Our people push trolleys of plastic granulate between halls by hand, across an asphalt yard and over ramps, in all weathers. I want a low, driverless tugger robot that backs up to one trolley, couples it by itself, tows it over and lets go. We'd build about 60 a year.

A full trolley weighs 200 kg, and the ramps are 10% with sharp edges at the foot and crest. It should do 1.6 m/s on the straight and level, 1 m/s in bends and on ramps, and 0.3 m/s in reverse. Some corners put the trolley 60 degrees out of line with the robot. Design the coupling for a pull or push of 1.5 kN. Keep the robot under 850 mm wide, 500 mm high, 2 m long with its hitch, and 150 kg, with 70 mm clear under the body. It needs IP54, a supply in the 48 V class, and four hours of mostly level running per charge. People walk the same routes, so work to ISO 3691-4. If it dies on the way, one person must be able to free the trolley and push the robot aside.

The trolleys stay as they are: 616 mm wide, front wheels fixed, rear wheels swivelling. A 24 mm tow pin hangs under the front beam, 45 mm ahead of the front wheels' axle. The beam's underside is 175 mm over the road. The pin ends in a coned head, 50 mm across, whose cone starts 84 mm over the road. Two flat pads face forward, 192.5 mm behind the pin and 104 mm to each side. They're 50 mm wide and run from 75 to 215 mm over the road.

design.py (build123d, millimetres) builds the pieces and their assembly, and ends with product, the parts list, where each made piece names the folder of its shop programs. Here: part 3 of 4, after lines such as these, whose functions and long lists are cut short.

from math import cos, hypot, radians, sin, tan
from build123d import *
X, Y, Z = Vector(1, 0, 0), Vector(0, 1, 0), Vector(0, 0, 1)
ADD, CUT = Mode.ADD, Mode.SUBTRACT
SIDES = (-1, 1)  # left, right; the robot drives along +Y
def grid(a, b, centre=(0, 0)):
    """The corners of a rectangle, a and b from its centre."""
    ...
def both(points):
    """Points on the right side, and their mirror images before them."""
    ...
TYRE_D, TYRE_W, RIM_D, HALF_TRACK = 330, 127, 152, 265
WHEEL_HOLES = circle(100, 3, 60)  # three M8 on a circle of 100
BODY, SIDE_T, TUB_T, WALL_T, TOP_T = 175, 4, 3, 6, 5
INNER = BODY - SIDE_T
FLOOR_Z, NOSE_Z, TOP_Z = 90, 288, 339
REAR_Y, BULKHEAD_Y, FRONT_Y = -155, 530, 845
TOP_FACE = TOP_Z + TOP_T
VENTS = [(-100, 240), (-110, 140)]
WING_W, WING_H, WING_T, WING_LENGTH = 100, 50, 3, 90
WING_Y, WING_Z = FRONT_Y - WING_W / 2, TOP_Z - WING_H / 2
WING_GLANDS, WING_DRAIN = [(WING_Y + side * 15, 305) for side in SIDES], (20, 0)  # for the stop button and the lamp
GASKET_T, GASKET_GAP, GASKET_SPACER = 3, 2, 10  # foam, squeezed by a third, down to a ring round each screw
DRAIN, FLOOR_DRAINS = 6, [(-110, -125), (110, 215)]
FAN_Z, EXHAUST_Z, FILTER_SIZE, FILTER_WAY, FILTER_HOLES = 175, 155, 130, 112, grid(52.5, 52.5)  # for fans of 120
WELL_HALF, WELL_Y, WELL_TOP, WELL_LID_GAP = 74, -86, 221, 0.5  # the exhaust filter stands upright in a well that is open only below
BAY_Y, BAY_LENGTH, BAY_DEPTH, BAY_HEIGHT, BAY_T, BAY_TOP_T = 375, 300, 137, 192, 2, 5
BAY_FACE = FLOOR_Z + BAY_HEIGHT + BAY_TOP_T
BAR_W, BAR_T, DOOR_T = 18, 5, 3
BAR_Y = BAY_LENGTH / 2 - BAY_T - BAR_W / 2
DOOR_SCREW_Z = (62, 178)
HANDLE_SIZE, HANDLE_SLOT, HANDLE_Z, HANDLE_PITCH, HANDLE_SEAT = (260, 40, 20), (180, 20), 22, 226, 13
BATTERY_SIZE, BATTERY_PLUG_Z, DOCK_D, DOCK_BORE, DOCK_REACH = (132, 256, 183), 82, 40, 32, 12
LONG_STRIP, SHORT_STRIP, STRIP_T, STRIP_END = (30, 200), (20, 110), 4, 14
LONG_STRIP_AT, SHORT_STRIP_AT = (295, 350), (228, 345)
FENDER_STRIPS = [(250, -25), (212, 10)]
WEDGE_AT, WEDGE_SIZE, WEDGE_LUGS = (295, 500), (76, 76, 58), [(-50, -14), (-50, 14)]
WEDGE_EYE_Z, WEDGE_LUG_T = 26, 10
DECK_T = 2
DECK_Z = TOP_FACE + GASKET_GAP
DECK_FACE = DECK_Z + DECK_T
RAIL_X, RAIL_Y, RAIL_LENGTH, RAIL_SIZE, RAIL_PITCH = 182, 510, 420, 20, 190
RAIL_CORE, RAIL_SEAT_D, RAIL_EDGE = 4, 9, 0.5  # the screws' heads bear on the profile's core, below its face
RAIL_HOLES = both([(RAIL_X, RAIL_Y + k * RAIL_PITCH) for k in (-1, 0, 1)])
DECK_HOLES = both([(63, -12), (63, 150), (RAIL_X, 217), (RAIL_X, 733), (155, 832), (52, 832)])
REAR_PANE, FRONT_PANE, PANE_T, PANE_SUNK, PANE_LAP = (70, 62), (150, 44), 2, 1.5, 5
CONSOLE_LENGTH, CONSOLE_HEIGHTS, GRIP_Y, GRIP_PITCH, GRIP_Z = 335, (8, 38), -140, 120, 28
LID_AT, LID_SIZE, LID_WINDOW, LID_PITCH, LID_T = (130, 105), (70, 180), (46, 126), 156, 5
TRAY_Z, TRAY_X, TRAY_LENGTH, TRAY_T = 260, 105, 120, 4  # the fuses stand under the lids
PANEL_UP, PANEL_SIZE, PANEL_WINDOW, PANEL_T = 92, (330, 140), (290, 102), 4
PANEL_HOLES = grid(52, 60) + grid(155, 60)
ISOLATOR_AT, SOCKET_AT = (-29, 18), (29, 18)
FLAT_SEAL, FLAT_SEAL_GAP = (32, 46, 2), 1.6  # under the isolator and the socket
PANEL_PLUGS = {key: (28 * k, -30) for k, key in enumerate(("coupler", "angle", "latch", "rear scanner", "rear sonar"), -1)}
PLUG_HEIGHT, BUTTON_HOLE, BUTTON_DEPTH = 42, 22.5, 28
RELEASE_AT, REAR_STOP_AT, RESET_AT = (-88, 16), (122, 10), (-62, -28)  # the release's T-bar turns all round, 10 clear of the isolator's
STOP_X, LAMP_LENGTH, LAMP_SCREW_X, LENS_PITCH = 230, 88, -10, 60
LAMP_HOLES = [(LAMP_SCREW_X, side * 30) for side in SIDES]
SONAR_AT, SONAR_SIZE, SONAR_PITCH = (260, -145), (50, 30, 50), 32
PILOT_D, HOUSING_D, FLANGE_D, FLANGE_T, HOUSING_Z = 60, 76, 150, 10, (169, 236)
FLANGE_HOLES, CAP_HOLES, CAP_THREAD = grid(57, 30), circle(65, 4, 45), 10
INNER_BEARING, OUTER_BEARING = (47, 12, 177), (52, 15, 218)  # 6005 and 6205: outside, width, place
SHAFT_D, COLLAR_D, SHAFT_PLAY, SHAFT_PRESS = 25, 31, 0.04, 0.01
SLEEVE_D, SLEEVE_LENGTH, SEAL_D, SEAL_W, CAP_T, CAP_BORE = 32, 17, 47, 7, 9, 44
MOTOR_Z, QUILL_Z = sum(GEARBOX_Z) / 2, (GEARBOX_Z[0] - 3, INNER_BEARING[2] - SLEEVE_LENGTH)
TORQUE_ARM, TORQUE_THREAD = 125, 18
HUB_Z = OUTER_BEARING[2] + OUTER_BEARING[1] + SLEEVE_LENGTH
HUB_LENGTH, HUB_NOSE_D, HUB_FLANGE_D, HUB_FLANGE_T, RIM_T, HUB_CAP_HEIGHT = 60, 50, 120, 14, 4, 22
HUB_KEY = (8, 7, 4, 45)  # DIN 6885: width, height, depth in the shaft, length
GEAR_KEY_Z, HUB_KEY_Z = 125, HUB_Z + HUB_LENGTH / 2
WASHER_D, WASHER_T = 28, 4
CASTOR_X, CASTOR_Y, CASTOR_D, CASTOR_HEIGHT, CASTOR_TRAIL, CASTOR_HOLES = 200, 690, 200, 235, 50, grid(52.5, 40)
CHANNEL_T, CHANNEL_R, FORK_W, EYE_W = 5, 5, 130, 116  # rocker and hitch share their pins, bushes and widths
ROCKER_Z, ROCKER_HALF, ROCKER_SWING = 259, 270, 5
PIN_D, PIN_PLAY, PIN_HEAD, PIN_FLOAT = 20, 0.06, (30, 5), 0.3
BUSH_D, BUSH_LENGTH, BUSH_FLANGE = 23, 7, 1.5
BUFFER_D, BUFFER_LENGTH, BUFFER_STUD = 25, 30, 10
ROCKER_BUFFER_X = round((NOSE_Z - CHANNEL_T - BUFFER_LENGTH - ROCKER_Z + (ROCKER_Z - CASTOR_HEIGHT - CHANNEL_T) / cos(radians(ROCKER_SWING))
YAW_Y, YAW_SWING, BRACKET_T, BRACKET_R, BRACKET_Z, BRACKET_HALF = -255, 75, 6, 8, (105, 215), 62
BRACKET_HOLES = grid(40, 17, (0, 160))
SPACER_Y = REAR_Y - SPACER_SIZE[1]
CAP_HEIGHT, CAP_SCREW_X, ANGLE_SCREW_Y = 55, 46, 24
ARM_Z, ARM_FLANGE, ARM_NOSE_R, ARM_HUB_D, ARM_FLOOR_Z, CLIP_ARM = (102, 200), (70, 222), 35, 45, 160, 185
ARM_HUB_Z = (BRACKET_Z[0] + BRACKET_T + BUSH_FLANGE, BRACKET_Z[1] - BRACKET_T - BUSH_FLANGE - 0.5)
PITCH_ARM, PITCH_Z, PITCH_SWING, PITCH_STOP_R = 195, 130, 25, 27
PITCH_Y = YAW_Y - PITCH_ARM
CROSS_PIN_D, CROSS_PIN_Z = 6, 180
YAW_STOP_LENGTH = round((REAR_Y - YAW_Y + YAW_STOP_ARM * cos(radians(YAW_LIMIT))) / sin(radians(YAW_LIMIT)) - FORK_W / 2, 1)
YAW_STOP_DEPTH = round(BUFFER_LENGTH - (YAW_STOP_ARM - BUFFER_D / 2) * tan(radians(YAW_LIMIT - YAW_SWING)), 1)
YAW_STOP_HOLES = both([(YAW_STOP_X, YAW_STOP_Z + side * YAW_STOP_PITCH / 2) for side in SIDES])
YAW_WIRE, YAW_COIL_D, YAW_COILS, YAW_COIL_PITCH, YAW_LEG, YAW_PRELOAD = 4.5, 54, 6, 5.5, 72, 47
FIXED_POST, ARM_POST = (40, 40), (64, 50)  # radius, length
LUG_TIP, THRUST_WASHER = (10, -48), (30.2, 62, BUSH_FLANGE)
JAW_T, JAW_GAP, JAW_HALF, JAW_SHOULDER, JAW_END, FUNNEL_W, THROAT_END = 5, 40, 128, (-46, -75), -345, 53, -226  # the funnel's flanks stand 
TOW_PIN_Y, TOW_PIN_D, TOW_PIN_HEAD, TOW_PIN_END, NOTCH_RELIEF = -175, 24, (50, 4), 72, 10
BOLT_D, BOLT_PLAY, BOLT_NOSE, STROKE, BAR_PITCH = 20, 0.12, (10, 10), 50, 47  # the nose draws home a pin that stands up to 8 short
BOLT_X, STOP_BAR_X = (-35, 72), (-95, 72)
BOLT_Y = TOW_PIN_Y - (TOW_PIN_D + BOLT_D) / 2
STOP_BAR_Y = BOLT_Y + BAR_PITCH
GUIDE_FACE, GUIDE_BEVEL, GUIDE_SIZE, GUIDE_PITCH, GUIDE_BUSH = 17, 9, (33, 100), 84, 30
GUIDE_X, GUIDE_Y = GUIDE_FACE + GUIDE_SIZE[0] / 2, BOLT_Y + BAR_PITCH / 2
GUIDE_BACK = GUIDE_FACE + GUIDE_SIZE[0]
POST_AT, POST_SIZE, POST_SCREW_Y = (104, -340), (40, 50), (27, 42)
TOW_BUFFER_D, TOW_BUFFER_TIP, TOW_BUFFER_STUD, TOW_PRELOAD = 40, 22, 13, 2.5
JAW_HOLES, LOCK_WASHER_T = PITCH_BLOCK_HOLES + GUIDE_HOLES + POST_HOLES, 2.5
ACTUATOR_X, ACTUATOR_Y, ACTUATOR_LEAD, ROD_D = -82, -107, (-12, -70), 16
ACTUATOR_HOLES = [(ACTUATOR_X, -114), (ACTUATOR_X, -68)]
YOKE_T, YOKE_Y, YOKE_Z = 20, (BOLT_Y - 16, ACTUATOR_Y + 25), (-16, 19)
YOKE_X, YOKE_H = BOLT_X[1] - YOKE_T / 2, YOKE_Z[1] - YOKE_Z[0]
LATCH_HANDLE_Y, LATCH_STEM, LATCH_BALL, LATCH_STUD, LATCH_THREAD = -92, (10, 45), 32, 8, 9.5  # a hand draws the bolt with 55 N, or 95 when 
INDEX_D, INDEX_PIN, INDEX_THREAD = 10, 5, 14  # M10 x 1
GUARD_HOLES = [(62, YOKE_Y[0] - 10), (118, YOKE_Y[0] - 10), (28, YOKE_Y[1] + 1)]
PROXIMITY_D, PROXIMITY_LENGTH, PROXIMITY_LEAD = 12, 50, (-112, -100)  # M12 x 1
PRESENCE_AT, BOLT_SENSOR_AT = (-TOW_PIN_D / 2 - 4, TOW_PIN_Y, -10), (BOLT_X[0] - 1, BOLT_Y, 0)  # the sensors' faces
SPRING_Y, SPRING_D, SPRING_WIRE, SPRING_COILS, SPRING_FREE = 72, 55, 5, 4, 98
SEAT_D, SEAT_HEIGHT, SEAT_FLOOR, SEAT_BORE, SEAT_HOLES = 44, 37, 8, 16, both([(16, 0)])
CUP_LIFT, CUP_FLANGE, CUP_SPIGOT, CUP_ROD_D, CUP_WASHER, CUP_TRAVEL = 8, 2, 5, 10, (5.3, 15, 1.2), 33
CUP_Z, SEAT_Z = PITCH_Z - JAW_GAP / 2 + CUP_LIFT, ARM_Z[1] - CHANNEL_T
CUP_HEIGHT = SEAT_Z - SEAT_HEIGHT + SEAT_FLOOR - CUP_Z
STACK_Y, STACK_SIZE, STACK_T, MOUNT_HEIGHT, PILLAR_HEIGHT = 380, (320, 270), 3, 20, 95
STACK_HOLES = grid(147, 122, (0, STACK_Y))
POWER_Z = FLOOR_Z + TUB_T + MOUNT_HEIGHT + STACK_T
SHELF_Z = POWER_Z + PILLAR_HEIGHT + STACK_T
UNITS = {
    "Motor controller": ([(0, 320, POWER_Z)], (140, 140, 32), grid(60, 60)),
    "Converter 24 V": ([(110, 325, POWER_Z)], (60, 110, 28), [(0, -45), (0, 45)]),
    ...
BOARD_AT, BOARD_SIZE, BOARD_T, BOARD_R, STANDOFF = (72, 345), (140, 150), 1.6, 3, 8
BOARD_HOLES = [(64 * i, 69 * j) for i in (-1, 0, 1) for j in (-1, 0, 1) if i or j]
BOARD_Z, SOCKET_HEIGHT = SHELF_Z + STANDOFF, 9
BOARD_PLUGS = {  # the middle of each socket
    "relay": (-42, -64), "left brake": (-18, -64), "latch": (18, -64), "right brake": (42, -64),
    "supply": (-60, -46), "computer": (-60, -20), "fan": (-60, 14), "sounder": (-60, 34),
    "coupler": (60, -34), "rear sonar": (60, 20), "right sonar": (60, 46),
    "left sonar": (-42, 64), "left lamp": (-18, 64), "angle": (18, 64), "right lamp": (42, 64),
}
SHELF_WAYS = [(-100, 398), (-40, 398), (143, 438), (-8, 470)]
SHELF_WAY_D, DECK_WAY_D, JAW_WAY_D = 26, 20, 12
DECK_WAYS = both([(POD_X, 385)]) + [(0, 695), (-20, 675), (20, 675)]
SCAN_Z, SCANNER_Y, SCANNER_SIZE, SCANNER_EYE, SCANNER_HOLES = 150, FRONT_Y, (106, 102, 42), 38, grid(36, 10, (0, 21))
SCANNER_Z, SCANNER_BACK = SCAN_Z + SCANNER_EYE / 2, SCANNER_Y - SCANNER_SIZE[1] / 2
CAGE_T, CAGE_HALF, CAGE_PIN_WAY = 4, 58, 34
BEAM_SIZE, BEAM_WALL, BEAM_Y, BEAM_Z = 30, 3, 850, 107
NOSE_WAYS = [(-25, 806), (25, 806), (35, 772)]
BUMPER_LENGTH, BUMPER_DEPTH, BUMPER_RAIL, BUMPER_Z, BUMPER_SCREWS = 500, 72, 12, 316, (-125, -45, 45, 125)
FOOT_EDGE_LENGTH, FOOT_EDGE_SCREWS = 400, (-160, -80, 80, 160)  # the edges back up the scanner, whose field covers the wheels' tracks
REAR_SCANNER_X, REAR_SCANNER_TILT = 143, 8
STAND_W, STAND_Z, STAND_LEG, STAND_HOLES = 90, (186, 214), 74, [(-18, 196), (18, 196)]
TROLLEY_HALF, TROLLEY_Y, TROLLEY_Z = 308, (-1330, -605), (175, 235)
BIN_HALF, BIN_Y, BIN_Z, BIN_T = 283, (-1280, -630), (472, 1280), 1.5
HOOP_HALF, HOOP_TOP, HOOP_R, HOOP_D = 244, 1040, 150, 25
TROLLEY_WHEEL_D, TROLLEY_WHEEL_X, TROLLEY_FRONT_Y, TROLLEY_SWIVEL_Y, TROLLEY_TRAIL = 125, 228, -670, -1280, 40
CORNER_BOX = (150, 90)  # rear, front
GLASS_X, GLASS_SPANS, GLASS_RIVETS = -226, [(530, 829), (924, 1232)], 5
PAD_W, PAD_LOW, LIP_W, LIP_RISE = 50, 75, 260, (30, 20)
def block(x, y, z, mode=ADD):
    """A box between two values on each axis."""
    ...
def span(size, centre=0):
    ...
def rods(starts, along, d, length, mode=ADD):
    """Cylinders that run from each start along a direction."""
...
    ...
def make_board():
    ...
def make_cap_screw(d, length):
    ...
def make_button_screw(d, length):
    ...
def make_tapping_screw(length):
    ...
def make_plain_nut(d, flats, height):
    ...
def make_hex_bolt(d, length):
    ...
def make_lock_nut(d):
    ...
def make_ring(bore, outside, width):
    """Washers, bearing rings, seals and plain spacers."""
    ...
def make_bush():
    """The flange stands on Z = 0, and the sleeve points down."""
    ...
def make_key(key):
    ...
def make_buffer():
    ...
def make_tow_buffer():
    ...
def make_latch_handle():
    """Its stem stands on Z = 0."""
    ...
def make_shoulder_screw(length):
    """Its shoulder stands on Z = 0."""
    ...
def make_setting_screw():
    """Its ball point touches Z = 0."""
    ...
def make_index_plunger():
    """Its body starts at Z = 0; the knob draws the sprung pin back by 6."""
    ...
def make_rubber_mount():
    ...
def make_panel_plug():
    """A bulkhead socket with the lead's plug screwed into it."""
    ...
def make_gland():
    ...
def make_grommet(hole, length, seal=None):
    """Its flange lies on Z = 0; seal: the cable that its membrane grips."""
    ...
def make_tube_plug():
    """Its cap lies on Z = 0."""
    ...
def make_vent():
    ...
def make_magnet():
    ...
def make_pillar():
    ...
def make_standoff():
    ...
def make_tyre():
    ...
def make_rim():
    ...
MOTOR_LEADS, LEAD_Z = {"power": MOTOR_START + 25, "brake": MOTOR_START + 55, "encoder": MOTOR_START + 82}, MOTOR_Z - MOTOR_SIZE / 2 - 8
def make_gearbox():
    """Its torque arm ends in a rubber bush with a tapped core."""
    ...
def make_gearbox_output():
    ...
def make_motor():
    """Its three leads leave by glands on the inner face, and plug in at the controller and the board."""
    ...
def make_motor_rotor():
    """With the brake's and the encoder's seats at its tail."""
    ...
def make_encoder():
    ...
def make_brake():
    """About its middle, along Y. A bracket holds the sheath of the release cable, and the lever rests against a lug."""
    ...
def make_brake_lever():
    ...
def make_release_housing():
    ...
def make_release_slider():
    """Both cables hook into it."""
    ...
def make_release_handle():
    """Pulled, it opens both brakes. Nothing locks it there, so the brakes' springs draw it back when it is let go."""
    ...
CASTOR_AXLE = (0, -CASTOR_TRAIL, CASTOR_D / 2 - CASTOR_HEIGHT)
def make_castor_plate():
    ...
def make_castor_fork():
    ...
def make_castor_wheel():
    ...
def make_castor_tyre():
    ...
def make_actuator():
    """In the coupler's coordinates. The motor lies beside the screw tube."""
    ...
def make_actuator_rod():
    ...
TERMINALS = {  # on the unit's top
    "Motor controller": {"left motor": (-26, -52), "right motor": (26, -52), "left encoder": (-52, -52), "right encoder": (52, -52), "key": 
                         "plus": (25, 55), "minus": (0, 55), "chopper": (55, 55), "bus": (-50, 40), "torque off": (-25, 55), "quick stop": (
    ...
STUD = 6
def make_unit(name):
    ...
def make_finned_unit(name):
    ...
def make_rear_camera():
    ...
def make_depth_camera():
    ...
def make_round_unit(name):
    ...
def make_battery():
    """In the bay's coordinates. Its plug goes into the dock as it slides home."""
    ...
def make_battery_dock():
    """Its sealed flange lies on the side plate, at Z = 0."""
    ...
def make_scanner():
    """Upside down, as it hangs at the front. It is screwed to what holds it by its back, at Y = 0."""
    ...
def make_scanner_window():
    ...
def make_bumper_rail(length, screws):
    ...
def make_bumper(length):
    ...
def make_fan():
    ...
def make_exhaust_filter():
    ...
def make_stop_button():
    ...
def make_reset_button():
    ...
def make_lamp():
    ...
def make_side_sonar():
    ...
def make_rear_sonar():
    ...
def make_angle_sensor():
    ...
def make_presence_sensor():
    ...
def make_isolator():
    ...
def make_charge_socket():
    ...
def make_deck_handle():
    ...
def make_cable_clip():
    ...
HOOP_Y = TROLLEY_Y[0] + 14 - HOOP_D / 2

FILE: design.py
def make_trolley_base():
    (rear, front), (low, top), half = TROLLEY_Y, TROLLEY_Z, TROLLEY_HALF
    middle, t, pad, pin_y = (rear + front) / 2, 4, PITCH_Y + POST_AT[1] - BUFFER_LENGTH + TOW_PRELOAD, PITCH_Y + TOW_PIN_Y
    with BuildPart() as part:
        for y, way in ((rear, 1), (front, -1)):  # end beams, open toward the rear at the handle's end
            block(span(2 * half), (y, y + way * 40), (low, top))
            block(span(2 * half - 2 * t), (y + (t * way if way < 0 else 0), y + way * (40 - t if way < 0 else 14)), (low + t, top - t), CUT)
        block(span(2 * half - 2 * t), (rear + 18, rear + 40), (low + t, top - t), CUT)
        for side in SIDES:
            for a, b in ((rear + 40, rear + CORNER_BOX[0]), (front - CORNER_BOX[1], front - 40)):  # corner boxes, on which the bin stands
                block((side * (half - 40), side * half), (a, b), (low, top))
                block((side * (half - 37), side * (half - 3)), (a + 3, b - 3), (low + 3, top - 3), CUT)
            for y, inward in ((TROLLEY_SWIVEL_Y, 1), (TROLLEY_FRONT_Y, -1)):  # castor seats, with their bolts
                block(span(100, side * TROLLEY_WHEEL_X), span(100, y), (low - 5, low))
                rods([(side * TROLLEY_WHEEL_X + u, y + inward * 38, low) for u in (-38, 38)], Z, 15, 7)
            block(span(t, side * 182), (rear, rear + 14), (low, top))
            block((side * (half - t), side * half), (front - 90, front), (top, top + 60))  # corner guides for the bin
            block((side * (half - 70), side * half), (front - t, front), (top, top + 60))
            extrude(plate((128, 126), 18, (side * (HOOP_HALF + 2), top + 60), Plane.XZ.offset(-rear - 14)), -t)  # handle plates
            rods([(side * (HOOP_HALF + 2) + u, rear + 14, top + v) for u, v in grid(34, 30, (0, 62))], -Y, 15, 6)
            rods([(side * x, rear + 14, low + 30) for x in (50, 115)], -Y, 17, 7)  # the rear beam's bolts
            rods([(side * (HOOP_HALF + 2) + u, rear + 18, top - t) for u in (-34, 34)], -Z, 15, 7)
            rods([(side * (HOOP_HALF + 2) + u, rear + 7, low) for u in (-34, 34)], Z, 10, 32)  # the castor's bolts and the handle's end, in the beam's pocket
            rods([(side * HOOP_HALF, HOOP_Y, top)], -Z, HOOP_D - 1, 30)
            for inset, mode in ((0, ADD), (3, CUT)):  # diagonal braces
                a, b = Vector(side * (half - 50), rear + 40), Vector(-side * (half - 50), front - 40)
                with Locations(Plane((0, middle, top - 25), x_dir=b - a, z_dir=Z)):
                    Box((b - a).length - 10 * inset + 20, 30 - 2 * inset, 50 - 2 * inset, mode=mode)
            block(span(24, side * 90), (middle + 110, front - 40), (top - 24, top))
            block(span(PAD_W, side * POST_AT[0]), (pad - 24, pad), (PAD_LOW, top - 20))  # the pads that the coupler's buffers bear on
        rods([(0, pin_y, low)], -Z, TOW_PIN_D, low - TOW_PIN_END)  # the tow pin, whose head keeps the coupler from sliding off
        rods([(0, pin_y, TOW_PIN_END)], Z, *TOW_PIN_HEAD)
        with Locations((0, pin_y, TOW_PIN_END + TOW_PIN_HEAD[1])):  # its cone and the beam's lip lead the jaws in
            Cone(TOW_PIN_HEAD[0] / 2, TOW_PIN_D / 2, 8, align=(Align.CENTER, Align.CENTER, Align.MIN))
        run, rise = LIP_RISE
        extrude(outline([(front, low), (front + run, low + rise), (front + run, low + rise + t), (front, low + t)], plane=Plane.YZ), LIP_W / 2, both=True)
        rods([(0, rear + 5, low + 4)], -Z, 22, 74)  # the pin for a second trolley, with its sleeve and its guard
        rods([(0, rear + 5, low)], Z, 28, top - low)
        rods([(0, rear + 5, low)], -Z, 56, 10)
        for side in SIDES:
            extrude(outline([(side * 22, low - 8), (side * 26, low - 8), (side * 48, low - 60), (side * 44, low - 62)], plane=Plane.XZ.offset(-rear - 5)), 14, both=True)
    return part.part


def make_trolley_handle():
    with BuildPart() as part:
        with BuildLine(Plane.XZ.offset(-HOOP_Y)) as path:
            FilletPolyline((-HOOP_HALF, TROLLEY_Z[1]), (-HOOP_HALF, HOOP_TOP), (HOOP_HALF, HOOP_TOP), (HOOP_HALF, TROLLEY_Z[1]), radius=HOOP_R)
        with BuildSketch(Plane((-HOOP_HALF, HOOP_Y, TROLLEY_Z[1]))):
            Circle(HOOP_D / 2)
            Circle(HOOP_D / 2 - 2, mode=CUT)
        sweep(path=path.line)
    return part.part


def make_bin():
    (rear, front), (low, top), half, t = BIN_Y, BIN_Z, BIN_HALF, BIN_T
    size, centre, foot, rail, gate = (2 * half, front - rear), (0, (rear + front) / 2), TROLLEY_Z[1], 280, 356
    less = lambda s, by: (s[0] - 2 * by, s[1] - 2 * by)
    with BuildPart() as part:
        extrude(plate(size, 5, centre, Plane.XY.offset(foot)), top - foot)
        extrude(plate(less(size, t), 5 - t, centre, Plane.XY.offset(foot)), top - foot, mode=CUT)
        block(span(2 * half - 140), (rear, front), (foot, low), CUT)  # the walls run on as four legs and two foot rails
        block(span(2 * half), (rear + 70, front - 120), (rail, low), CUT)
        for side in SIDES:
            block((side * (half - 40), side * (half - t)), (rear + t, front - t), (foot, foot + 2))
            block((side * (half - 40), side * (half - t)), (rear + t, front - t), (rail - 2, rail))
        loft([plate(less(size, 1), 4, centre, Plane.XY.offset(low + 2)), plate((190, 190), 4, centre, Plane.XY.offset(gate))])  # hopper
        loft([plate(less(size, 5), 4, centre, Plane.XY.offset(low + 2)), plate((182, 182), 4, centre, Plane.XY.offset(gate))], mode=CUT)
        block(span(230), span(310, centre[1]), (gate - 38, gate))  # slide gate
        block(span(226), span(306, centre[1]), (gate - 36, gate - 2), CUT)
        for x in (-60, 0, 60):  # slots in the gate's edge
            block(span(50, x), (centre[1] - 155, centre[1] - 153), span(6, gate - 26), CUT)
        for z in GLASS_SPANS:
            block(span(56, GLASS_X), (rear, rear + t), z, CUT)
        rods([(GLASS_X + side * 38, rear, a - 20 + (b - a + 40) * k / (GLASS_RIVETS - 1)) for side in SIDES for a, b in GLASS_SPANS for k in range(GLASS_RIVETS)], -Y, 10, 2)  # rivets
    return part.part


def make_sight_glass():
    with BuildPart() as part:
        block(span(90, GLASS_X), (BIN_Y[0] + BIN_T, BIN_Y[0] + BIN_T + 3), (GLASS_SPANS[0][0] - 35, GLASS_SPANS[1][1] + 25))
    return part.part


def make_bin_lid():
    size, centre = (2 * BIN_HALF + 12, BIN_Y[1] - BIN_Y[0] + 12), (0, sum(BIN_Y) / 2)
    with BuildPart() as part:
        extrude(plate(size, 8, centre, Plane.XY.offset(BIN_Z[1] - 8)), 20)
        extrude(plate((size[0] - 3, size[1] - 3), 6.5, centre, Plane.XY.offset(BIN_Z[1] - 8)), 18.5, mode=CUT)
        for side in SIDES:
            block((side * (BIN_HALF - 14), side * (BIN_HALF + 5)), span(size[1] - 30, centre[1]), (BIN_Z[1], BIN_Z[1] + 2))
    return part.part


def make_bin_latch():
    rear, top = BIN_Y[0], BIN_Z[1]
    with BuildPart() as part:
        block(span(28), (rear - 6, rear), (top - 105, top - 45))
        extrude(outline([(rear - 6, top - 118), (rear - 12, top - 118, 2), (rear - 20, top - 60, 4), (rear - 16, top - 42, 3), (rear - 6, top - 42)], plane=Plane.YZ), 11, both=True)
        rods([(0, rear - 11, top - 44)], Z, 6, 42)
        block(span(22), (rear - 16, rear - 6), (top - 6, top + 8))
    return part.part


POUCH_Y = HOOP_Y - HOOP_D / 2

def make_pouch():
    with BuildPart() as part:
        extrude(plate((314, 245), 8, (0, HOOP_TOP - 112), Plane.XZ.offset(-POUCH_Y)), 3)
        for x in (-130, 0, 130):  # ties
            drop = max(abs(x) - HOOP_HALF + HOOP_R, 0) ** 2 / 2 / HOOP_R
            rods([(x - 2, HOOP_Y, HOOP_TOP - drop)], X, HOOP_D + 8, 4)
            rods([(x - 2, HOOP_Y, HOOP_TOP - drop)], X, HOOP_D + 3, 4, CUT)
    return part.part


def make_papers():
    with BuildPart() as part:
        extrude(plate((280, 165), 3, (0, HOOP_TOP - 146), Plane.XZ.offset(3 - POUCH_Y)), 2)
    return part.part


def trolley_fork(trail):
    """Under its seat, with a foot guard round the wheel."""
    axle, guard = TROLLEY_WHEEL_D / 2 + 5 - TROLLEY_Z[0], 40 - TROLLEY_Z[0]
    rods([(0, 0, 0)], -Z, 72, 14)
    block(span(62), (-trail - 25, 32), (-22, -14))
    for side in SIDES:
        extrude(outline([(32, -20), (-trail - 25, -20), (-trail - 16, guard + 8), (-trail + 18, guard + 8)], plane=Plane.YZ.offset(side * 29)), 2, both=True)
    rods([(-38, -trail, axle)], X, 12, 76)
    extrude(plate((74, 166), 12, (0, -trail), Plane.XY.offset(guard)), 12)
    extrude(plate((60, 152), 6, (0, -trail), Plane.XY.offset(guard)), 12, mode=CUT)


def make_trolley_swivel():
    with BuildPart() as part:
        trolley_fork(TROLLEY_TRAIL)
        extrude(outline([(-60, -14), (-100, -16), (-132, -30), (-132, -38), (-98, -26), (-60, -22)], plane=Plane.YZ), 29, both=True)  # brake pedal
        extrude(plate((32, 14), 3, (0, -84), Plane.XY.offset(-14)), -12, mode=CUT)
    return part.part


def make_trolley_fork():
    with BuildPart() as part:
        trolley_fork(0)
    return part.part


def make_trolley_wheel():
    with BuildPart() as part:
        turned([(6.05, -26.5), (16, -26.5), (16, -14), (46, -14), (50, -22), (56, -22), (56, 22), (50, 22), (46, 14), (16, 14), (16, 26.5), (6.05, 26.5)])
    return part.part


def make_trolley_tyre():
    with BuildPart() as part:
        turned([(56, -19), (TROLLEY_WHEEL_D / 2, -19, 5), (TROLLEY_WHEEL_D / 2, 19, 5), (56, 19)])
    return part.part


def lay(places, piece):
    return [place * piece for place in places]


def on(frames, *places):
    """The same places in each of several frames."""
    return [frame * place for frame in frames for place in places]


def up(z):
    return Pos(0, 0, z)


def down(z):
    return at(0, 0, z, -Z)


def units(name):
    return [Pos(p) for p in UNITS[name][0]]


if __name__ == "__main__":
    doors = on(BAYS, Pos(BAY_DEPTH, 0, 0))
    handles = on(doors, at(DOOR_T, 0, HANDLE_Z, X, Y))
    lamp_housings = on(WINGS, Pos(WING_LENGTH, 0, 0))
    lamps = on(lamp_housings, at(LAMP_LENGTH, 0, 4, X, Y))
    stops = spots(both([(STOP_X, WING_Y)]), TOP_Z)
    lids = spots(both([LID_AT]), TOP_FACE)
    hubs = on(AXLES, up(HUB_Z))
    castor_axles = on(CASTORS, at(*CASTOR_AXLE, X))
    trolley_forks = spots(both([(TROLLEY_WHEEL_X, TROLLEY_FRONT_Y)]), TROLLEY_Z[0] - 5)
    trolley_swivels = spots(both([(TROLLEY_WHEEL_X, TROLLEY_SWIVEL_Y)]), TROLLEY_Z[0] - 5)
    trolley_axles = spots(both([(TROLLEY_WHEEL_X, TROLLEY_FRONT_Y)]) + both([(TROLLEY_WHEEL_X, TROLLEY_SWIVEL_Y - TROLLEY_TRAIL)]), TROLLEY_WHEEL_D / 2, X)
    jaw_top, jaw_bottom = JAW_GAP / 2 + JAW_T, -JAW_GAP / 2 - JAW_T
    spring_y, panel_face = PITCH_Y + SPRING_Y, PANEL * up(PANEL_T)
    buttons = on([panel_face], *spots([REAR_STOP_AT, RESET_AT, RELEASE_AT], 0))
    fan, exhaust = at(0, BULKHEAD_Y, FAN_Z, Y, X), at(0, WELL_Y - TUB_T, EXHAUST_Z, -Y, X)
    clip_y, yaw_spring_z, cup_top = YAW_Y - CLIP_ARM, ARM_HUB_Z[0] + YAW_WIRE / 2 + 0.1, CUP_Z + CUP_HEIGHT
    board_holes, posts = shifted(BOARD_HOLES, BOARD_AT), len(BOARD_HOLES)

    assembly = Compound(children=[
        Location() * make_floor(),  # Floor-1
        Location() * make_rear_wall(),  # Rear wall-1
        Location() * make_exhaust_well(),  # Exhaust well-1
        up(WELL_TOP) * make_well_lid(),  # Well lid-1
        *lay([at(x, 0, 0, X, Y) for x in (-BODY, INNER)], make_side_plate()),  # Side plate
        Location() * make_nose_pan(),  # Nose pan-1
        up(TOP_Z) * make_top_plate(),  # Top plate-1
        Pos(0, CASTOR_Y, ROCKER_Z) * make_rocker_hanger(),  # Rocker hanger-1
        Location() * make_scanner_cage(),  # Scanner cage-1
        Pos(0, BEAM_Y + BEAM_SIZE / 2, BEAM_Z) * make_foot_beam(),  # Foot beam-1
        *lay([at(side * FOOT_EDGE_LENGTH / 2, BEAM_Y + BEAM_SIZE / 2, BEAM_Z, side * X) for side in SIDES], make_tube_plug()),  # Tube plug
        *lay([at(0, LID_AT[1], TRAY_Z, Z, side * X) for side in SIDES], make_fuse_tray()),  # Fuse tray
        *lay(WINGS, make_wing()),  # Wing
        *lay(BAYS, make_bay_sleeve()),  # Bay sleeve
        *lay([at(side * BODY, BAY_Y, BAY_FACE - BAY_TOP_T / 2, side * Z, side * X) for side in SIDES], make_bay_top()),  # Bay top
        *lay(on(doors, Pos(0, -BAR_Y, 0), Pos(0, BAR_Y, 0)), make_bay_bar()),  # Bay bar
        *lay([at(side * BODY, y, z, side * X) for side in SIDES for y, z in VENTS], make_vent()),  # Vent
        *lay(spots(FLOOR_DRAINS, FLOOR_Z, -Z), make_vent()),  # Drain plug
        fan * make_fan(),  # Fan-1
        exhaust * make_exhaust_filter(),  # Exhaust filter-1
        *lay(on([fan, exhaust], *spots(FILTER_HOLES, -TUB_T, -Z)), make_button_screw(4, 10)),  # Filter screw
        *lay([at(side * BODY, *WEDGE_GLAND, side * X) for side in SIDES] + [at(side * INNER, y, z, -side * X) for side in SIDES for y, z in WING_GLANDS], make_gland()),  # Gland
        *lay(on(BAYS, at(0, 0, BATTERY_PLUG_Z, X)), make_battery_dock()),  # Battery dock
        *lay(on(BAYS, at(-SIDE_T, 0, BATTERY_PLUG_Z, -X)), make_plain_nut(DOCK_D, 46, 6)),  # Dock nut

        *lay(AXLES, make_bearing_housing()),  # Bearing housing
        *lay(on(AXLES, *spots(FLANGE_HOLES, BODY + FLANGE_T)), make_hex_bolt(8, 25)),  # Flange bolt
        *lay(on(AXLES, *spots(FLANGE_HOLES, INNER, -Z)), make_lock_nut(8)),  # Flange nut
        *lay(on(AXLES, up(INNER_BEARING[2])), make_ring(SHAFT_D, 32, 12)),  # Floating bearing inner ring
        *lay(on(AXLES, up(INNER_BEARING[2])), make_ring(32.1, 47, 12)),  # Floating bearing outer ring
        *lay(on(AXLES, up(OUTER_BEARING[2])), make_ring(SHAFT_D, 33.6, 15)),  # Fixed bearing inner ring
        *lay(on(AXLES, up(OUTER_BEARING[2])), make_ring(33.7, 52, 15)),  # Fixed bearing outer ring
        *lay(on(AXLES, up(HOUSING_Z[1])), make_seal_cap()),  # Seal cap
        *lay(on(AXLES, *spots(CAP_HOLES, HOUSING_Z[1] + CAP_T)), make_cap_screw(4, 16)),  # Seal cap screw
        *lay(on(AXLES, up(HOUSING_Z[1] + CAP_T - SEAL_W)), make_ring(SLEEVE_D, SEAL_D, SEAL_W)),  # Shaft seal
        *lay(AXLES, make_wheel_shaft()),  # Wheel shaft
        *lay(on(AXLES, up(QUILL_Z[1]), up(HUB_Z - SLEEVE_LENGTH)), make_shaft_sleeve()),  # Shaft sleeve
        *lay(on(AXLES, Pos(SHAFT_D / 2 - HUB_KEY[2], 0, HUB_KEY_Z)), make_key(HUB_KEY)),  # Hub key
        *lay(hubs, make_wheel_hub()),  # Wheel hub
        *lay(on(hubs, up(HUB_LENGTH)), make_hub_cap()),  # Hub cap
        *lay(on(hubs, up(HUB_LENGTH + HUB_CAP["seat"])), make_cap_screw(8, 25)),  # Hub screw
        *lay(on(AXLES, up(HALF_TRACK)), make_rim()),  # Rim
        *lay(on(AXLES, up(HALF_TRACK)), make_tyre()),  # Tyre
        *lay(on(hubs, *spots(WHEEL_HOLES, HUB_FLANGE_T + RIM_T)), make_cap_screw(8, 16)),  # Wheel screw
        *lay(on(AXLES, Pos(SHAFT_D / 2 - HUB_KEY[2], 0, GEAR_KEY_Z)), make_key(HUB_KEY)),  # Gearbox key
        *lay(on(AXLES, down(QUILL_Z[0])) + on(PIVOTS, down(-FORK_W / 2 - PIN_FLOAT)), make_end_washer()),  # End washer
        *lay(on(AXLES, down(QUILL_Z[0] - WASHER_T)) + on(PIVOTS, down(-FORK_W / 2 - PIN_FLOAT - WASHER_T)), make_button_screw(8, 16)),  # End screw
        *lay(on(AXLES, Pos(TORQUE_ARM, 0, BODY)), make_hex_bolt(10, 20)),  # Torque arm bolt
        *lay(AXLES, make_gearbox()),  # Gearbox
        *lay(AXLES, make_gearbox_output()),  # Gearbox output
        *lay(AXLES, make_motor()),  # Motor
        *lay(AXLES, make_motor_rotor()),  # Motor rotor
        *lay(BRAKES, make_brake()),  # Brake
        *lay(BRAKES, make_brake_lever()),  # Brake lever
        *lay(AXLES, make_encoder()),  # Encoder

        Pos(0, CASTOR_Y, ROCKER_Z) * make_rocker(),  # Rocker-1
        *lay(on(PIVOTS, up(EYE_W / 2), down(-EYE_W / 2)) + on([YAW], up(BRACKET_Z[0] + BRACKET_T), down(BRACKET_Z[1] - BRACKET_T)), make_bush()),  # Bush
        *lay(on(PIVOTS, up(-FORK_W / 2 - PIN_FLOAT)), make_pivot_pin()),  # Pivot pin
        *lay(spots(both([(ROCKER_BUFFER_X, CASTOR_Y)]), NOSE_Z - CHANNEL_T, -Z) + on(YAW_STOPS, up(YAW_STOP_LENGTH - YAW_STOP_DEPTH)), make_buffer()),  # Buffer
        *lay(CASTORS, make_castor_plate()),  # Castor plate
        *lay(CASTORS, make_castor_fork()),  # Castor fork
        *lay(castor_axles, make_castor_wheel()),  # Castor wheel
        *lay(castor_axles, make_castor_tyre()),  # Castor tyre
        *lay(on(CASTORS, *spots(CASTOR_HOLES, -5, -Z)), make_hex_bolt(10, 25)),  # Bolt
        *lay([at(x, SPACER_Y - BRACKET_T, z, -Y) for x, z in BRACKET_HOLES], make_hex_bolt(10, 55)),  # Bracket bolt
        *lay(on(CASTORS, *spots(CASTOR_HOLES, CHANNEL_T)) + [at(x, REAR_Y + WALL_T, z, Y) for x, z in BRACKET_HOLES], make_lock_nut(10)),  # Nut

        Pos(0, SPACER_Y, 0) * make_bracket_spacer(),  # Bracket spacer-1
        YAW * make_hitch_bracket(),  # Hitch bracket-1
        *lay(YAW_STOPS, make_yaw_stop()),  # Yaw stop
        *lay([at(x, REAR_Y + WALL_T, z, Y) for x, z in YAW_STOP_HOLES], make_cap_screw(6, 16)),  # Yaw stop screw
        YAW * make_hitch_arm(),  # Hitch arm-1
        YAW * up(ARM_FLOOR_Z) * make_arm_floor(),  # Arm floor-1
        YAW * up(ARM_HUB_Z[0]) * make_arm_hub(),  # Arm hub-1
        YAW * at(0, 0, YAW_PIN_TOP, -Z, X) * make_yaw_pin(),  # Yaw pin-1
        YAW * at(0, 0, YAW_PIN_TOP, -Z, X) * make_magnet(),  # Magnet-1
        YAW * at(-ARM_HUB_D / 2, 0, CROSS_PIN_Z, X) * make_ring(3.6, CROSS_PIN_D, ARM_HUB_D),  # Cross pin-1
        YAW * up(BRACKET_Z[0] + BRACKET_T) * make_ring(*THRUST_WASHER),  # Thrust washer-1
        YAW * up(yaw_spring_z) * make_yaw_spring(),  # Yaw spring-1
        YAW * Pos(0, -FIXED_POST[0], BRACKET_Z[0] + BRACKET_T) * make_shoulder_screw(FIXED_POST[1]),  # Bracket post-1
        YAW * at(0, -ARM_POST[0], ARM_FLOOR_Z, -Z) * make_shoulder_screw(ARM_POST[1]),  # Arm post-1
        YAW * up(BRACKET_Z[1]) * make_angle_sensor(),  # Angle sensor-1
        *lay(on([YAW], *spots([(0, side * ANGLE_SCREW_Y) for side in SIDES], BRACKET_Z[1] + 6)), make_cap_screw(4, 12)),  # Angle sensor screw
        YAW * up(BRACKET_Z[1]) * make_sensor_cap(),  # Sensor cap-1
        *lay(on([YAW], *spots(both([(CAP_SCREW_X, 0)]), BRACKET_Z[1] + 24)), make_cap_screw(5, 30)),  # Sensor cap screw
        Pos(0, clip_y, ARM_Z[1]) * make_cable_clip(),  # Cable clip-1
        Pos(0, clip_y, ARM_Z[1] + 4) * make_cap_screw(6, 10),  # Clip screw-1
        at(0, spring_y, SEAT_Z, -Z, X) * make_spring_seat(),  # Spring seat-1
        *lay(spots(shifted(SEAT_HOLES, (0, spring_y)), ARM_Z[1]), make_button_screw(5, 16)),  # Seat screw
        Pos(0, spring_y, CUP_Z + CUP_FLANGE) * make_pitch_spring(),  # Pitch spring-1
        Pos(0, spring_y, CUP_Z) * make_spring_cup(),  # Spring cup-1
        Pos(0, spring_y, cup_top) * make_ring(*CUP_WASHER),  # Cup washer-1
        Pos(0, spring_y, cup_top + CUP_WASHER[2]) * make_button_screw(5, 12),  # Cup screw-1
        Pos(0, spring_y, CUP_Z) * make_setting_screw(),  # Setting screw-1
        PITCH * at(0, SPRING_Y, jaw_bottom, -Z) * make_plain_nut(8, 13, 4),  # Setting nut-1
        PITCH * up(JAW_GAP / 2) * make_upper_jaw(),  # Upper jaw-1
        PITCH * up(jaw_bottom) * make_lower_jaw(),  # Lower jaw-1
        *lay(on([PITCH], *spots([ACTUATOR_LEAD, PROXIMITY_LEAD], jaw_top)), make_grommet(JAW_WAY_D, JAW_T)),  # Jaw grommet
        PITCH * make_pitch_block(),  # Pitch block-1
        *lay([PITCH * at(side * EYE_W / 2, PITCH_STOP_R, 0, side * X) for side in SIDES], make_cap_screw(8, 10)),  # Pitch stop screw
        PITCH * Pos(GUIDE_X, GUIDE_Y, 0) * make_bolt_guide(),  # Bolt guide-1
        PITCH * Pos(-GUIDE_X, GUIDE_Y, 0) * make_bolt_catch(),  # Bolt catch-1
        *lay([PITCH * at(side * GUIDE_BACK, y, 0, -side * X) for side, y in ((1, BOLT_Y), (1, STOP_BAR_Y), (-1, STOP_BAR_Y))], make_ring(BOLT_D, BUSH_D, GUIDE_BUSH)),  # Guide bush
        *lay(on([PITCH], *spots(JAW_HOLES, jaw_bottom, -Z)), make_ring(6.5, 13.5, LOCK_WASHER_T)),  # Jaw washer
        *lay(on([PITCH], *spots(JAW_HOLES, jaw_bottom - LOCK_WASHER_T, -Z)), make_cap_screw(6, 55)),  # Jaw screw
        *lay(on([PITCH], *spots(ACTUATOR_HOLES, jaw_bottom, -Z)), make_cap_screw(6, 16)),  # Actuator screw
        PITCH * make_actuator(),  # Actuator-1
        PITCH * make_actuator_rod(),  # Actuator rod-1
        PITCH * at(BOLT_X[0], BOLT_Y, 0, X, Z) * make_latch_bolt(),  # Latch bolt-1
        PITCH * at(STOP_BAR_X[0], STOP_BAR_Y, 0, X, Z) * make_stop_bar(),  # Stop bar-1
        PITCH * Pos(YOKE_X, 0, 0) * make_latch_yoke(),  # Latch yoke-1
        *lay([PITCH * Pos(YOKE_X, y, YOKE_Z[0]) for y in (BOLT_Y, STOP_BAR_Y)], make_ring(3.6, CROSS_PIN_D, YOKE_H)),  # Yoke pin
        PITCH * at(YOKE_X, YOKE_Y[1] - INDEX_THREAD - 2, 0, Y) * make_index_plunger(),  # Index plunger-1
        PITCH * Pos(YOKE_X, LATCH_HANDLE_Y, YOKE_Z[1]) * make_latch_handle(),  # Latch handle-1
        PITCH * make_latch_guard(),  # Latch guard-1
        *lay(on([PITCH], *spots(GUARD_HOLES, jaw_top)), make_tapping_screw(16)),  # Guard screw
        *lay(on([PITCH], *spots(both([POST_AT]), 0)), make_buffer_post()),  # Buffer post
        *lay(on([PITCH], *spots(both([POST_AT]), 0, -Y)), make_tow_buffer()),  # Tow buffer
        PITCH * at(*PRESENCE_AT, -X) * make_presence_sensor(),  # Presence sensor-1
        PITCH * at(*BOLT_SENSOR_AT, -X) * make_presence_sensor(),  # Bolt sensor-1
        *lay([PITCH * at(-GUIDE_BACK, y, z, -X, Y) for _, y, z in (PRESENCE_AT, BOLT_SENSOR_AT)], make_plain_nut(PROXIMITY_D, 17, 4)),  # Sensor nut

        *lay(spots(STACK_HOLES, FLOOR_Z + TUB_T), make_rubber_mount()),  # Rubber mount
        *lay(spots(STACK_HOLES, FLOOR_Z, -Z), make_button_screw(6, 8)),  # Mount screw
        *lay(spots(STACK_HOLES, SHELF_Z), make_button_screw(6, 10)),  # Stack screw
        up(POWER_Z - STACK_T) * make_power_plate(),  # Power plate-1
        *lay(spots(STACK_HOLES, POWER_Z), make_pillar()),  # Pillar
        up(SHELF_Z - STACK_T) * make_shelf(),  # Shelf-1
        *lay(spots(SHELF_WAYS, SHELF_Z), make_grommet(SHELF_WAY_D, STACK_T + 2)),  # Shelf grommet
        *lay(units("Motor controller"), make_finned_unit("Motor controller")),  # Motor controller
        *lay(units("Converter 24 V"), make_finned_unit("Converter 24 V")),  # Converter 24 V
        *lay(units("Converter 12 V"), make_finned_unit("Converter 12 V")),  # Converter 12 V
        *lay(units("Contactor"), make_unit("Contactor")),  # Contactor
        *lay(units("Charge relay"), make_unit("Charge relay")),  # Charge relay
        *lay(units("Brake chopper"), make_unit("Brake chopper")),  # Brake chopper
        *lay(units("Brake resistor"), make_finned_unit("Brake resistor")),  # Brake resistor
        *lay(spots(unit_holes(FLOOR_Z + TUB_T), FLOOR_Z, -Z), make_button_screw(4, 10)),  # Resistor screw
        *lay(spots(unit_holes(TRAY_Z), TRAY_Z + UNITS["Fuse holder"][1][2]), make_cap_screw(4, 30)),  # Tray screw
        *lay(units("Fuse holder"), make_unit("Fuse holder")),  # Fuse holder
        *lay(units("Distribution block"), make_unit("Distribution block")),  # Distribution block
        *lay(units("Computer"), make_finned_unit("Computer")),  # Computer
        *lay(units("Router"), make_unit("Router")),  # Router
        *lay(units("Safety relay"), make_unit("Safety relay")),  # Safety relay
        *lay(spots(unit_holes(POWER_Z), POWER_Z - STACK_T, -Z), make_button_screw(4, 10)),  # Power unit screw
        *lay(spots(unit_holes(SHELF_Z), SHELF_Z - STACK_T, -Z), make_button_screw(4, 10)),  # Shelf unit screw
        Pos(*BOARD_AT, BOARD_Z) * make_board(),  # Board-1
        *lay(spots(board_holes, SHELF_Z), make_standoff()),  # Standoff
        *lay(spots(board_holes, SHELF_Z - STACK_T, -Z) + spots(board_holes, BOARD_Z + BOARD_T), make_cap_screw(3, 6)),  # Board screw
        *lay(units("Sounder"), make_round_unit("Sounder")),  # Sounder
        *lay(spots(unit_holes(NOSE_Z + TUB_T), NOSE_Z, -Z), make_button_screw(4, 10)),  # Sounder screw
        *lay(SCANNERS, make_scanner()),  # Scanner
        *lay(on(SCANNERS, Pos(0, SCANNER_SIZE[1] / 2, 0)), make_scanner_window()),  # Scanner window
        *lay(on(SCANNERS, *[at(x, -CAGE_T, z, -Y) for x, z in SCANNER_HOLES]), make_button_screw(5, 12)),  # Scanner screw
        Pos(REAR_SCANNER_X, 0, 0) * make_scanner_stand(),  # Scanner stand-1
        *lay([at(REAR_SCANNER_X + x, REAR_Y - CAGE_T, z, -Y) for x, z in STAND_HOLES], make_cap_screw(6, 12)),  # Stand screw
        *lay(spots(NOSE_WAYS, NOSE_Z + TUB_T), make_grommet(DECK_WAY_D, TUB_T + 2, seal=5)),  # Nose grommet
        *lay([at(NOSE_WAYS[2][0], y, BEAM_Z, -Y) for y in (SCANNER_BACK - CAGE_T, BEAM_Y)], make_grommet(JAW_WAY_D, JAW_T)),  # Cage grommet
        Pos(0, FRONT_Y, BUMPER_Z) * make_bumper_rail(BUMPER_LENGTH, BUMPER_SCREWS),  # Bumper rail-1
        Pos(0, FRONT_Y, BUMPER_Z) * make_bumper(BUMPER_LENGTH),  # Bumper-1
        *lay([at(x, FRONT_Y - TUB_T, BUMPER_Z, -Y) for x in BUMPER_SCREWS], make_cap_screw(5, 10)),  # Bumper screw
        Pos(0, BEAM_Y + BEAM_SIZE, BEAM_Z) * make_bumper_rail(FOOT_EDGE_LENGTH, FOOT_EDGE_SCREWS),  # Foot edge rail-1
        Pos(0, BEAM_Y + BEAM_SIZE, BEAM_Z) * make_bumper(FOOT_EDGE_LENGTH),  # Foot edge-1
        *lay([at(x, BEAM_Y, BEAM_Z, -Y) for x in FOOT_EDGE_SCREWS], make_cap_screw(5, 40)),  # Foot edge screw
        *lay(stops, make_stop_collar()),  # Stop collar
        *lay(on(stops, up(STOP_COLLAR["floor"])) + buttons[:1], make_stop_button()),  # Stop button
        *lay(on(stops, down(-WING_T)) + on(buttons, down(-PANEL_T)), make_plain_nut(22, 27, 6)),  # Stop button nut
        *lay(lamp_housings, make_lamp_housing()),  # Lamp housing
        *lay(on(lamp_housings, *spots(LAMP_HOLES, -WING_H / 2, -Z)), make_tapping_screw(13)),  # Lamp housing screw
        *lay(lamps, make_lamp()),  # Lamp
        *lay(on(lamps, *spots(both([(LENS_PITCH / 2, 0)]), 6)), make_tapping_screw(16)),  # Lamp screw
        *lay(WEDGES, make_sensor_wedge()),  # Sensor wedge
        *lay(on(WEDGES, at(WEDGE_SIZE[0] / 2, 0, WEDGE_EYE_Z, X)), make_side_sonar()),  # Side sonar
        *lay(on(WEDGES, *spots(WEDGE_LUGS, WEDGE_LUG_T)), make_button_screw(5, 16)),  # Wedge screw
        *lay(spots(SONAR_HOLES, TOP_FACE), make_button_screw(5, 10)),  # Sonar screw
        Pos(*SONAR_AT, TOP_Z) * make_rear_sonar(),  # Rear sonar-1

        PANEL_SEAT * make_panel_gasket(),  # Panel gasket-1
        *lay(on([PANEL_SEAT], *spots(PANEL_HOLES, 0)) + on(lids, *spots(LID_HOLES, 0)) + spots(COVER_HOLES, TOP_FACE), make_ring(5.3, GASKET_SPACER, GASKET_GAP)),  # Gasket spacer
        PANEL * make_service_panel(),  # Service panel-1

        *lay(on([panel_face], *spots(PANEL_HOLES, 0)), make_button_screw(5, 12)),  # Panel screw
        *lay(on([panel_face], *spots([ISOLATOR_AT, SOCKET_AT], 0)), make_ring(*FLAT_SEAL)),  # Panel seal
        panel_face * Pos(*ISOLATOR_AT, FLAT_SEAL_GAP) * make_isolator(),  # Isolator-1
        panel_face * Pos(*SOCKET_AT, FLAT_SEAL_GAP) * make_charge_socket(),  # Charge socket-1
        *lay(on([PANEL], *spots([ISOLATOR_AT, SOCKET_AT], 0, -Z)), make_plain_nut(32, 38, 6)),  # Panel nut
        *lay(on([panel_face], *spots(PANEL_PLUGS.values(), 0)), make_panel_plug()),  # Panel plug
        buttons[1] * make_reset_button(),  # Reset button-1
        buttons[2] * make_release_housing(),  # Release housing-1
        buttons[2] * make_release_slider(),  # Release slider-1
        buttons[2] * make_release_handle(),  # Release handle-1
        *lay(lids, make_lid_gasket()),  # Lid gasket
        *lay(on(lids, up(GASKET_GAP)), make_fuse_lid()),  # Fuse lid
        *lay(on(lids, *spots(LID_HOLES, GASKET_GAP + LID_T)), make_button_screw(5, 12)),  # Lid screw
        *lay(spots(both([LONG_STRIP_AT]), BAY_FACE), make_long_strip()),  # Long strip
        *lay(spots(both([SHORT_STRIP_AT]), BAY_FACE) + spots(both(FENDER_STRIPS), TOP_FACE), make_short_strip()),  # Short strip
        *lay(spots(both(BAY_STRIP_HOLES), BAY_FACE + STRIP_T) + spots(FENDER_STRIP_HOLES, TOP_FACE + STRIP_T), make_button_screw(5, 10)),  # Strip screw
        *lay(BAYS, make_battery()),  # Battery
        *lay(doors, make_battery_door()),  # Battery door
        *lay(handles, make_battery_handle()),  # Battery handle
        *lay(on(handles, *spots(both([(HANDLE_PITCH / 2, 0)]), HANDLE_SEAT)), make_cap_screw(6, 25)),  # Handle screw
        *lay(on(doors, *[at(DOOR_T, side * BAR_Y, z, X) for side in SIDES for z in DOOR_SCREW_Z]), make_button_screw(5, 8)),  # Door screw

        up(TOP_FACE) * make_deck_gasket(),  # Deck gasket-1
        up(DECK_Z) * make_deck(),  # Deck-1
        *lay(spots(DECK_WAYS, DECK_FACE), make_grommet(DECK_WAY_D, DECK_T + 2, seal=4)),  # Deck grommet
        *lay(spots(DECK_HOLES, DECK_FACE), make_button_screw(5, 10)),  # Deck screw
        *lay(spots(both([(RAIL_X, RAIL_Y)]), DECK_FACE + RAIL_SIZE / 2), make_rail()),  # Rail
        *lay(spots(RAIL_HOLES, DECK_FACE + RAIL_SIZE / 2 + RAIL_CORE), make_cap_screw(5, 25)),  # Rail screw
        *lay(PODS, make_camera_pod()),  # Camera pod
        *lay(on(PODS, REAR_WINDOW.location * up(-PANE_SUNK)), make_rear_pane()),  # Rear pane
        HOOD * make_hood(),  # Hood-1
        HOOD * FRONT_WINDOW.location * up(-PANE_SUNK) * make_front_pane(),  # Front pane-1
        *lay(spots(HOOD_HOLES, DECK_Z, -Z), make_tapping_screw(13)),  # Hood screw
        HOOD * make_console(),  # Console-1
        HOOD * Pos(0, GRIP_Y, GRIP_Z) * make_deck_handle(),  # Deck handle-1
        *lay(spots(GRIP_HOLES, DECK_Z, -Z), make_cap_screw(6, 40)),  # Deck handle screw
        *lay(units("Rear camera"), make_rear_camera()),  # Rear camera
        *lay(units("Depth camera"), make_depth_camera()),  # Depth camera
        *lay(units("Antenna"), make_round_unit("Antenna")),  # Antenna
        *lay(units("Radio antenna"), make_round_unit("Radio antenna")),  # Radio antenna
        *lay(spots(unit_holes(DECK_FACE), DECK_Z, -Z), make_button_screw(4, 10)),  # Camera screw

        Location() * make_trolley_base(),  # Trolley base-1
        Location() * make_trolley_handle(),  # Trolley handle-1
        Location() * make_bin(),  # Bin-1
        Location() * make_sight_glass(),  # Sight glass-1
        Location() * make_bin_lid(),  # Bin lid-1
        Location() * make_bin_latch(),  # Bin latch-1
        Location() * make_pouch(),  # Pouch-1
        Location() * make_papers(),  # Papers-1
        *lay(trolley_forks, make_trolley_fork()),  # Trolley fork
        *lay(trolley_swivels, make_trolley_swivel()),  # Trolley swivel
        *lay(trolley_axles, make_trolley_wheel()),  # Trolley wheel
        *lay(trolley_axles, make_trolley_tyre()),  # Trolley tyre
    ])

    # Rating: it tows 200 kg up and down 10%. It runs at 1.6 m/s on the straight and level, 1 m/s in bends and on ramps, and 0.3 m/s in reverse and close to things.
    # Supply: two packs of 25.6 V 40 Ah in series give 51.2 V, 58.4 V when full; each has its own protection and thermistor, and reports over isolated CAN.
    # 51 V, 60 A: left pack plus > fuse > isolator > distribution block > contactor 1 > contactor 2 > motor controller > distribution block > right pack minus (10 mm2).
    #   The controller drives both motors (2 x 12 A, 2 x 24 A peak; 4 mm2) and reads their encoders; the computer commands it over CAN.
    #   The distribution block fuses both converters, the charge lead and the controller's key lead, which keeps its logic alive and precharges it before the contactors shut.
    #   When full or cold packs take no charge, the chopper leads the braking current into the resistor from 60 V on (770 W).
    # Charging, 58.4 V 20 A: charge socket > both poles of the charge relay > distribution block. The plug's pilot contact goes to the safety relay, which opens the contactors
    #   and shuts the brakes for as long as the plug is in. The charger's auxiliary 24 V shuts the charge relay: socket > coil > the safety relay's break contact > pilot lead > socket.
    #   That contact is held open until the contactors have dropped, and rests shut when flat packs have switched off. Without a plug, and after a stop button, the socket is dead.
    # 24 V, 10 A: converter > board, which switches both lamps, the sounder and the fan, feeds the safety relay and through it both scanners,
    #   and reads the angle sensor, the presence sensor, the bolt sensor, the actuator's open switch and three sonars; the computer commands it over RS-485.
    #   The latch shuts only while the presence sensor sees a pin, and the robot tows only while the bolt sensor sees the bolt at the end of its stroke.
    # Safe 24 V, 3 A: safety relay > board > both brakes (0.5 A each) and the latch actuator (2 A).
    #   On the board, each pin-out has a socket of its own series or pin count, so no lead fits where it would do harm. No current of the wheel motors passes the board.
    # Safety relay, in: three stop buttons, both safety edges, both scanners, the release handle's contact, the charge pilot and both contactors' mirror contacts;
    #   and, on leads of their own, both encoders, the angle sensor, and the presence and bolt sensors.
    #   Out at once: the controller's quick stop, the status to the computer, the break contact for the charge relay's coil, and the choice of field in each scanner's lead.
    #   Out after half a second, or as soon as the encoders show no slowing: both contactor coils, the controller's torque-off and the safe 24 V.
    #   The quick stop brakes by the motors with 36 N m a wheel, or what a wet road passes; then all three drives are cut and the brakes shut. On a dry road the train of 335 kg
    #   stops in 1.15 m from 1.6 m/s, in 1 m from 1 m/s down 10%, and on the level in 45 mm from 0.3 m/s, within the edges' 60. The fields are sized for a wet road.
    #   After a stop button, an edge or the release handle, only the reset button arms it again, and only if both contactors have opened.
    # Fields: the relay reads speed, direction and bend from the encoders, stops the robot above each limit, and chooses the fields. Both are 1.4 m wide, to see the leg of a foot in a tyre's track. The front one reaches
    #   1.4, 1.1 or 0.3 m past the foot edge up to 1.6, 0.8 or 0.3 m/s, so a ramp is run with the longest. The foot of a ramp of 10% comes into its plane no nearer than 1.19 m,
    #   and is passed with the middle one. The rear one reaches 0.3 m past the empty coupler, and under 0.1 m/s leaves out the outline of a trolley that is being docked.
    #   Once the bolt has shut on a pin, it fills both gaps between tyre and trolley, and follows the hitch's angle.
    # 12 V, 8 A: converter > computer, which feeds the router, three cameras and the GNSS antenna; the router's antenna stands under the plastic hood.
    # The hitch's leads and the rear sensors' leads unplug at the service panel, and the lamps, sonars and buttons have plugs of their own.

    def cable(d, colour, *stations):
        """A cable along straight runs, with bends of 3.6 diameters. A station is a point on the frame, or (body, point)."""
        bodies, points = zip(*[(s[0], Vector(s[1])) if isinstance(s, tuple) and isinstance(s[0], str) else ("frame", Vector(s)) for s in stations])
        ways = [(b - a).normalized() for a, b in zip(points, points[1:])]
        through = [(bodies[0], points[0], ways[0])]
        for body, p, a, b in zip(bodies[1:], points[1:], ways, ways[1:]):
            reach = max(3.6 * d * tan(radians(a.get_angle(b)) / 2), 3)
            through += [(body, p - a * reach, a), (body, p + b * reach, b)]
        through.append((bodies[-1], points[-1], ways[-1]))
        return {"d": d, "finish": f"{colour} rubber", "through": [[body, [round(v, 1) for v in p], [round(v, 3) for v in way]] for body, p, way in through]}

    def stud(name, key, z, copy=0):
        """A unit's terminal, and the corner above it at height z."""
        places, size, _ = UNITS[name]
        foot = Vector(places[copy]) + Vector(*TERMINALS[name][key], size[2] + STUD)
        return [foot, Vector(foot.X, foot.Y, z)]

    def plug(key, z):
        foot = Vector(*BOARD_AT, BOARD_Z + BOARD_T + SOCKET_HEIGHT) + Vector(BOARD_PLUGS[key])
        return [foot, Vector(foot.X, foot.Y, z)]

    def motor_lead(k, key, run):
        return [(AXLES[k] * Pos(MOTOR_LEADS[key], 0, LEAD_Z - inward)).position for inward in (0, run)]

    def panel_way(point, *heights):
        return [(panel_face * Pos(*point, z)).position for z in heights]

    def pole(side, way, run, rise=0):
        return [Vector(side * (BODY - DOCK_REACH - x), BAY_Y + way * 11, FLOOR_Z + BATTERY_PLUG_Z + rise) for x in (0, run)]

    def riser(x, y, low, high):
        return [(x, y, low), (x, y, high)]

    def to_tray(start, x, y, name, key, high):
        """From a corner over the power plate, up between the motors, to a unit under a lid."""
        return [*start, *riser(x, y, start[-1].Z, high), *back(stud(name, key, high))]

    def from_panel(point, depth, x, high):
        """From behind the service panel, forward between the motors, and up."""
        return [*panel_way(point, -depth, -65), (x, 20, 222), (x, 60, high)]

    def through_shelf(k, low, high, aside=0, ahead=0):
        return riser(SHELF_WAYS[k][0] + aside, SHELF_WAYS[k][1] + ahead, low, high)

    def over_hitch(key, side, *on_coupler):
        """The loop lies over the yaw axis, between the cap and the rear scanner's plane, and comes down close behind the cap."""
        loop_z = BRACKET_Z[1] + CAP_HEIGHT + 5
        on_arm = [(side * 12, YAW_Y - 76, loop_z), (side * 14, YAW_Y - 76, ARM_Z[1] + 7), *[(side * 30, clip_y + y, ARM_Z[1] + 7) for y in (24, -30)]]
        return [*panel_way(PANEL_PLUGS[key], PLUG_HEIGHT, 70), (side * 23, YAW_Y + 65, loop_z), (side * 4, YAW_Y, loop_z), *[("arm", p) for p in on_arm], *coupler_way(*on_coupler)]

    def coupler_way(*points):
        return [("coupler", (x, PITCH_Y + y, PITCH_Z + z)) for x, y, z in points]

    def back(stations):
        return stations[::-1]

    def tail(key, side):
        """One of the two leads behind a socket of the service panel."""
        return PANEL_PLUGS[key][0] + side * 2.5, PANEL_PLUGS[key][1]

    nose, block_name, scanner_top = 312, "Distribution block", SCANNER_Z + SCANNER_SIZE[2]
    presence_end, bolt_sensor_end = ((x - PROXIMITY_LENGTH, y, z) for x, y, z in (PRESENCE_AT, BOLT_SENSOR_AT))
    cables = [
        cable(8, "red", *to_tray(pole(-1, 1, 88), -52, 222, "Fuse holder", "in", 322)),
        cable(8, "black", *pole(-1, -1, 20), (-90, 325, 172), (90, 325, 172), *back(pole(1, -1, 20))),
        cable(8, "black", *to_tray(pole(1, 1, 88), 52, 226, block_name, "battery", 331)),
        cable(8, "red", *panel_way((ISOLATOR_AT[0] - 7, ISOLATOR_AT[1]), FLAT_SEAL_GAP - 45, -85), (-75, 25, 322), *back(stud("Fuse holder", "out", 322))),
        cable(8, "red", *panel_way((ISOLATOR_AT[0] + 7, ISOLATOR_AT[1]), FLAT_SEAL_GAP - 45, -82), (55, 50, 321), *back(stud(block_name, "isolator", 321))),
        cable(8, "red", *to_tray(stud("Contactor", "in", 202), 14, 200, block_name, "contactor", 321)),
        cable(8, "red", *stud("Contactor", "out", 200), *back(stud("Contactor", "in", 200, 1))),
        cable(8, "red", *stud("Contactor", "out", 200, 1), *back(stud("Motor controller", "plus", 200))),
        cable(8, "black", *to_tray(stud("Motor controller", "minus", 190), 38, 212, block_name, "controller", 321)),
        cable(7, "black", *panel_way(SOCKET_AT, FLAT_SEAL_GAP - 35, -100), (-36, 60, 182), (-22, 250, 203), *back(stud("Charge relay", "in", 203))),
        cable(7, "black", *to_tray(stud("Charge relay", "out", 190), 26, 174, block_name, "charge", 322)),
        cable(3, "yellow", *from_panel((SOCKET_AT[0] + 9, SOCKET_AT[1]), 35 - FLAT_SEAL_GAP, 30, 318), *back(stud("Safety relay", "pilot", 284))),
        cable(3, "grey", *panel_way((SOCKET_AT[0] - 9, SOCKET_AT[1]), FLAT_SEAL_GAP - 35, -90), (-44, 60, 172), (-36, 250, 203), *back(stud("Charge relay", "feed", 203))),
        cable(3, "grey", *stud("Charge relay", "coil", 176), *through_shelf(3, 176, 298, 0, -7), *back(stud("Safety relay", "charge coil", 298))),
        cable(5, "grey", *to_tray(stud("Converter 24 V", "in", 186), 54, 186, block_name, "24", 311)),
        cable(5, "grey", *to_tray(stud("Converter 12 V", "in", 194), 2, 186, block_name, "12", 331)),
        cable(4, "red", *to_tray(stud("Motor controller", "key", 176), 0, 160, block_name, "key", 305)),
        cable(6, "red", *stud("Motor controller", "chopper", 180), *back(stud("Brake chopper", "link", 180))),
        cable(5, "white", *stud("Brake chopper", "resistor", 166), (75, 420, 162), (75, 258, 162), *back(stud("Brake resistor", "lead", 156))),
        cable(4, "grey", *motor_lead(0, "brake", 18), (-45, MOTOR_LEADS["brake"], 275), *back(plug("left brake", 275))),
        cable(4, "grey", *motor_lead(1, "brake", 18), (45, MOTOR_LEADS["brake"], 282), *back(plug("right brake", 282))),
        cable(5, "grey", *stud("Converter 24 V", "out", 194), *through_shelf(2, 194, 285), *back(plug("supply", 285))),
        cable(5, "grey", *stud("Converter 12 V", "out", 186), *through_shelf(0, 186, 292), *back(stud("Computer", "supply", 292))),
        cable(4, "violet", *stud("Motor controller", "bus", 185), *through_shelf(1, 185, 290, -5, 3), *back(stud("Computer", "bus", 290))),
        cable(3, "yellow", *stud("Motor controller", "torque off", 180), *through_shelf(1, 180, 298, 4, 4), *back(stud("Safety relay", "torque off", 298))),
        cable(3, "yellow", *stud("Motor controller", "quick stop", 174), *through_shelf(1, 174, 278, 4, 7), *back(stud("Safety relay", "quick stop", 278))),
        cable(3, "yellow", *stud("Safety relay", "status", 280), *back(stud("Computer", "status", 280))),
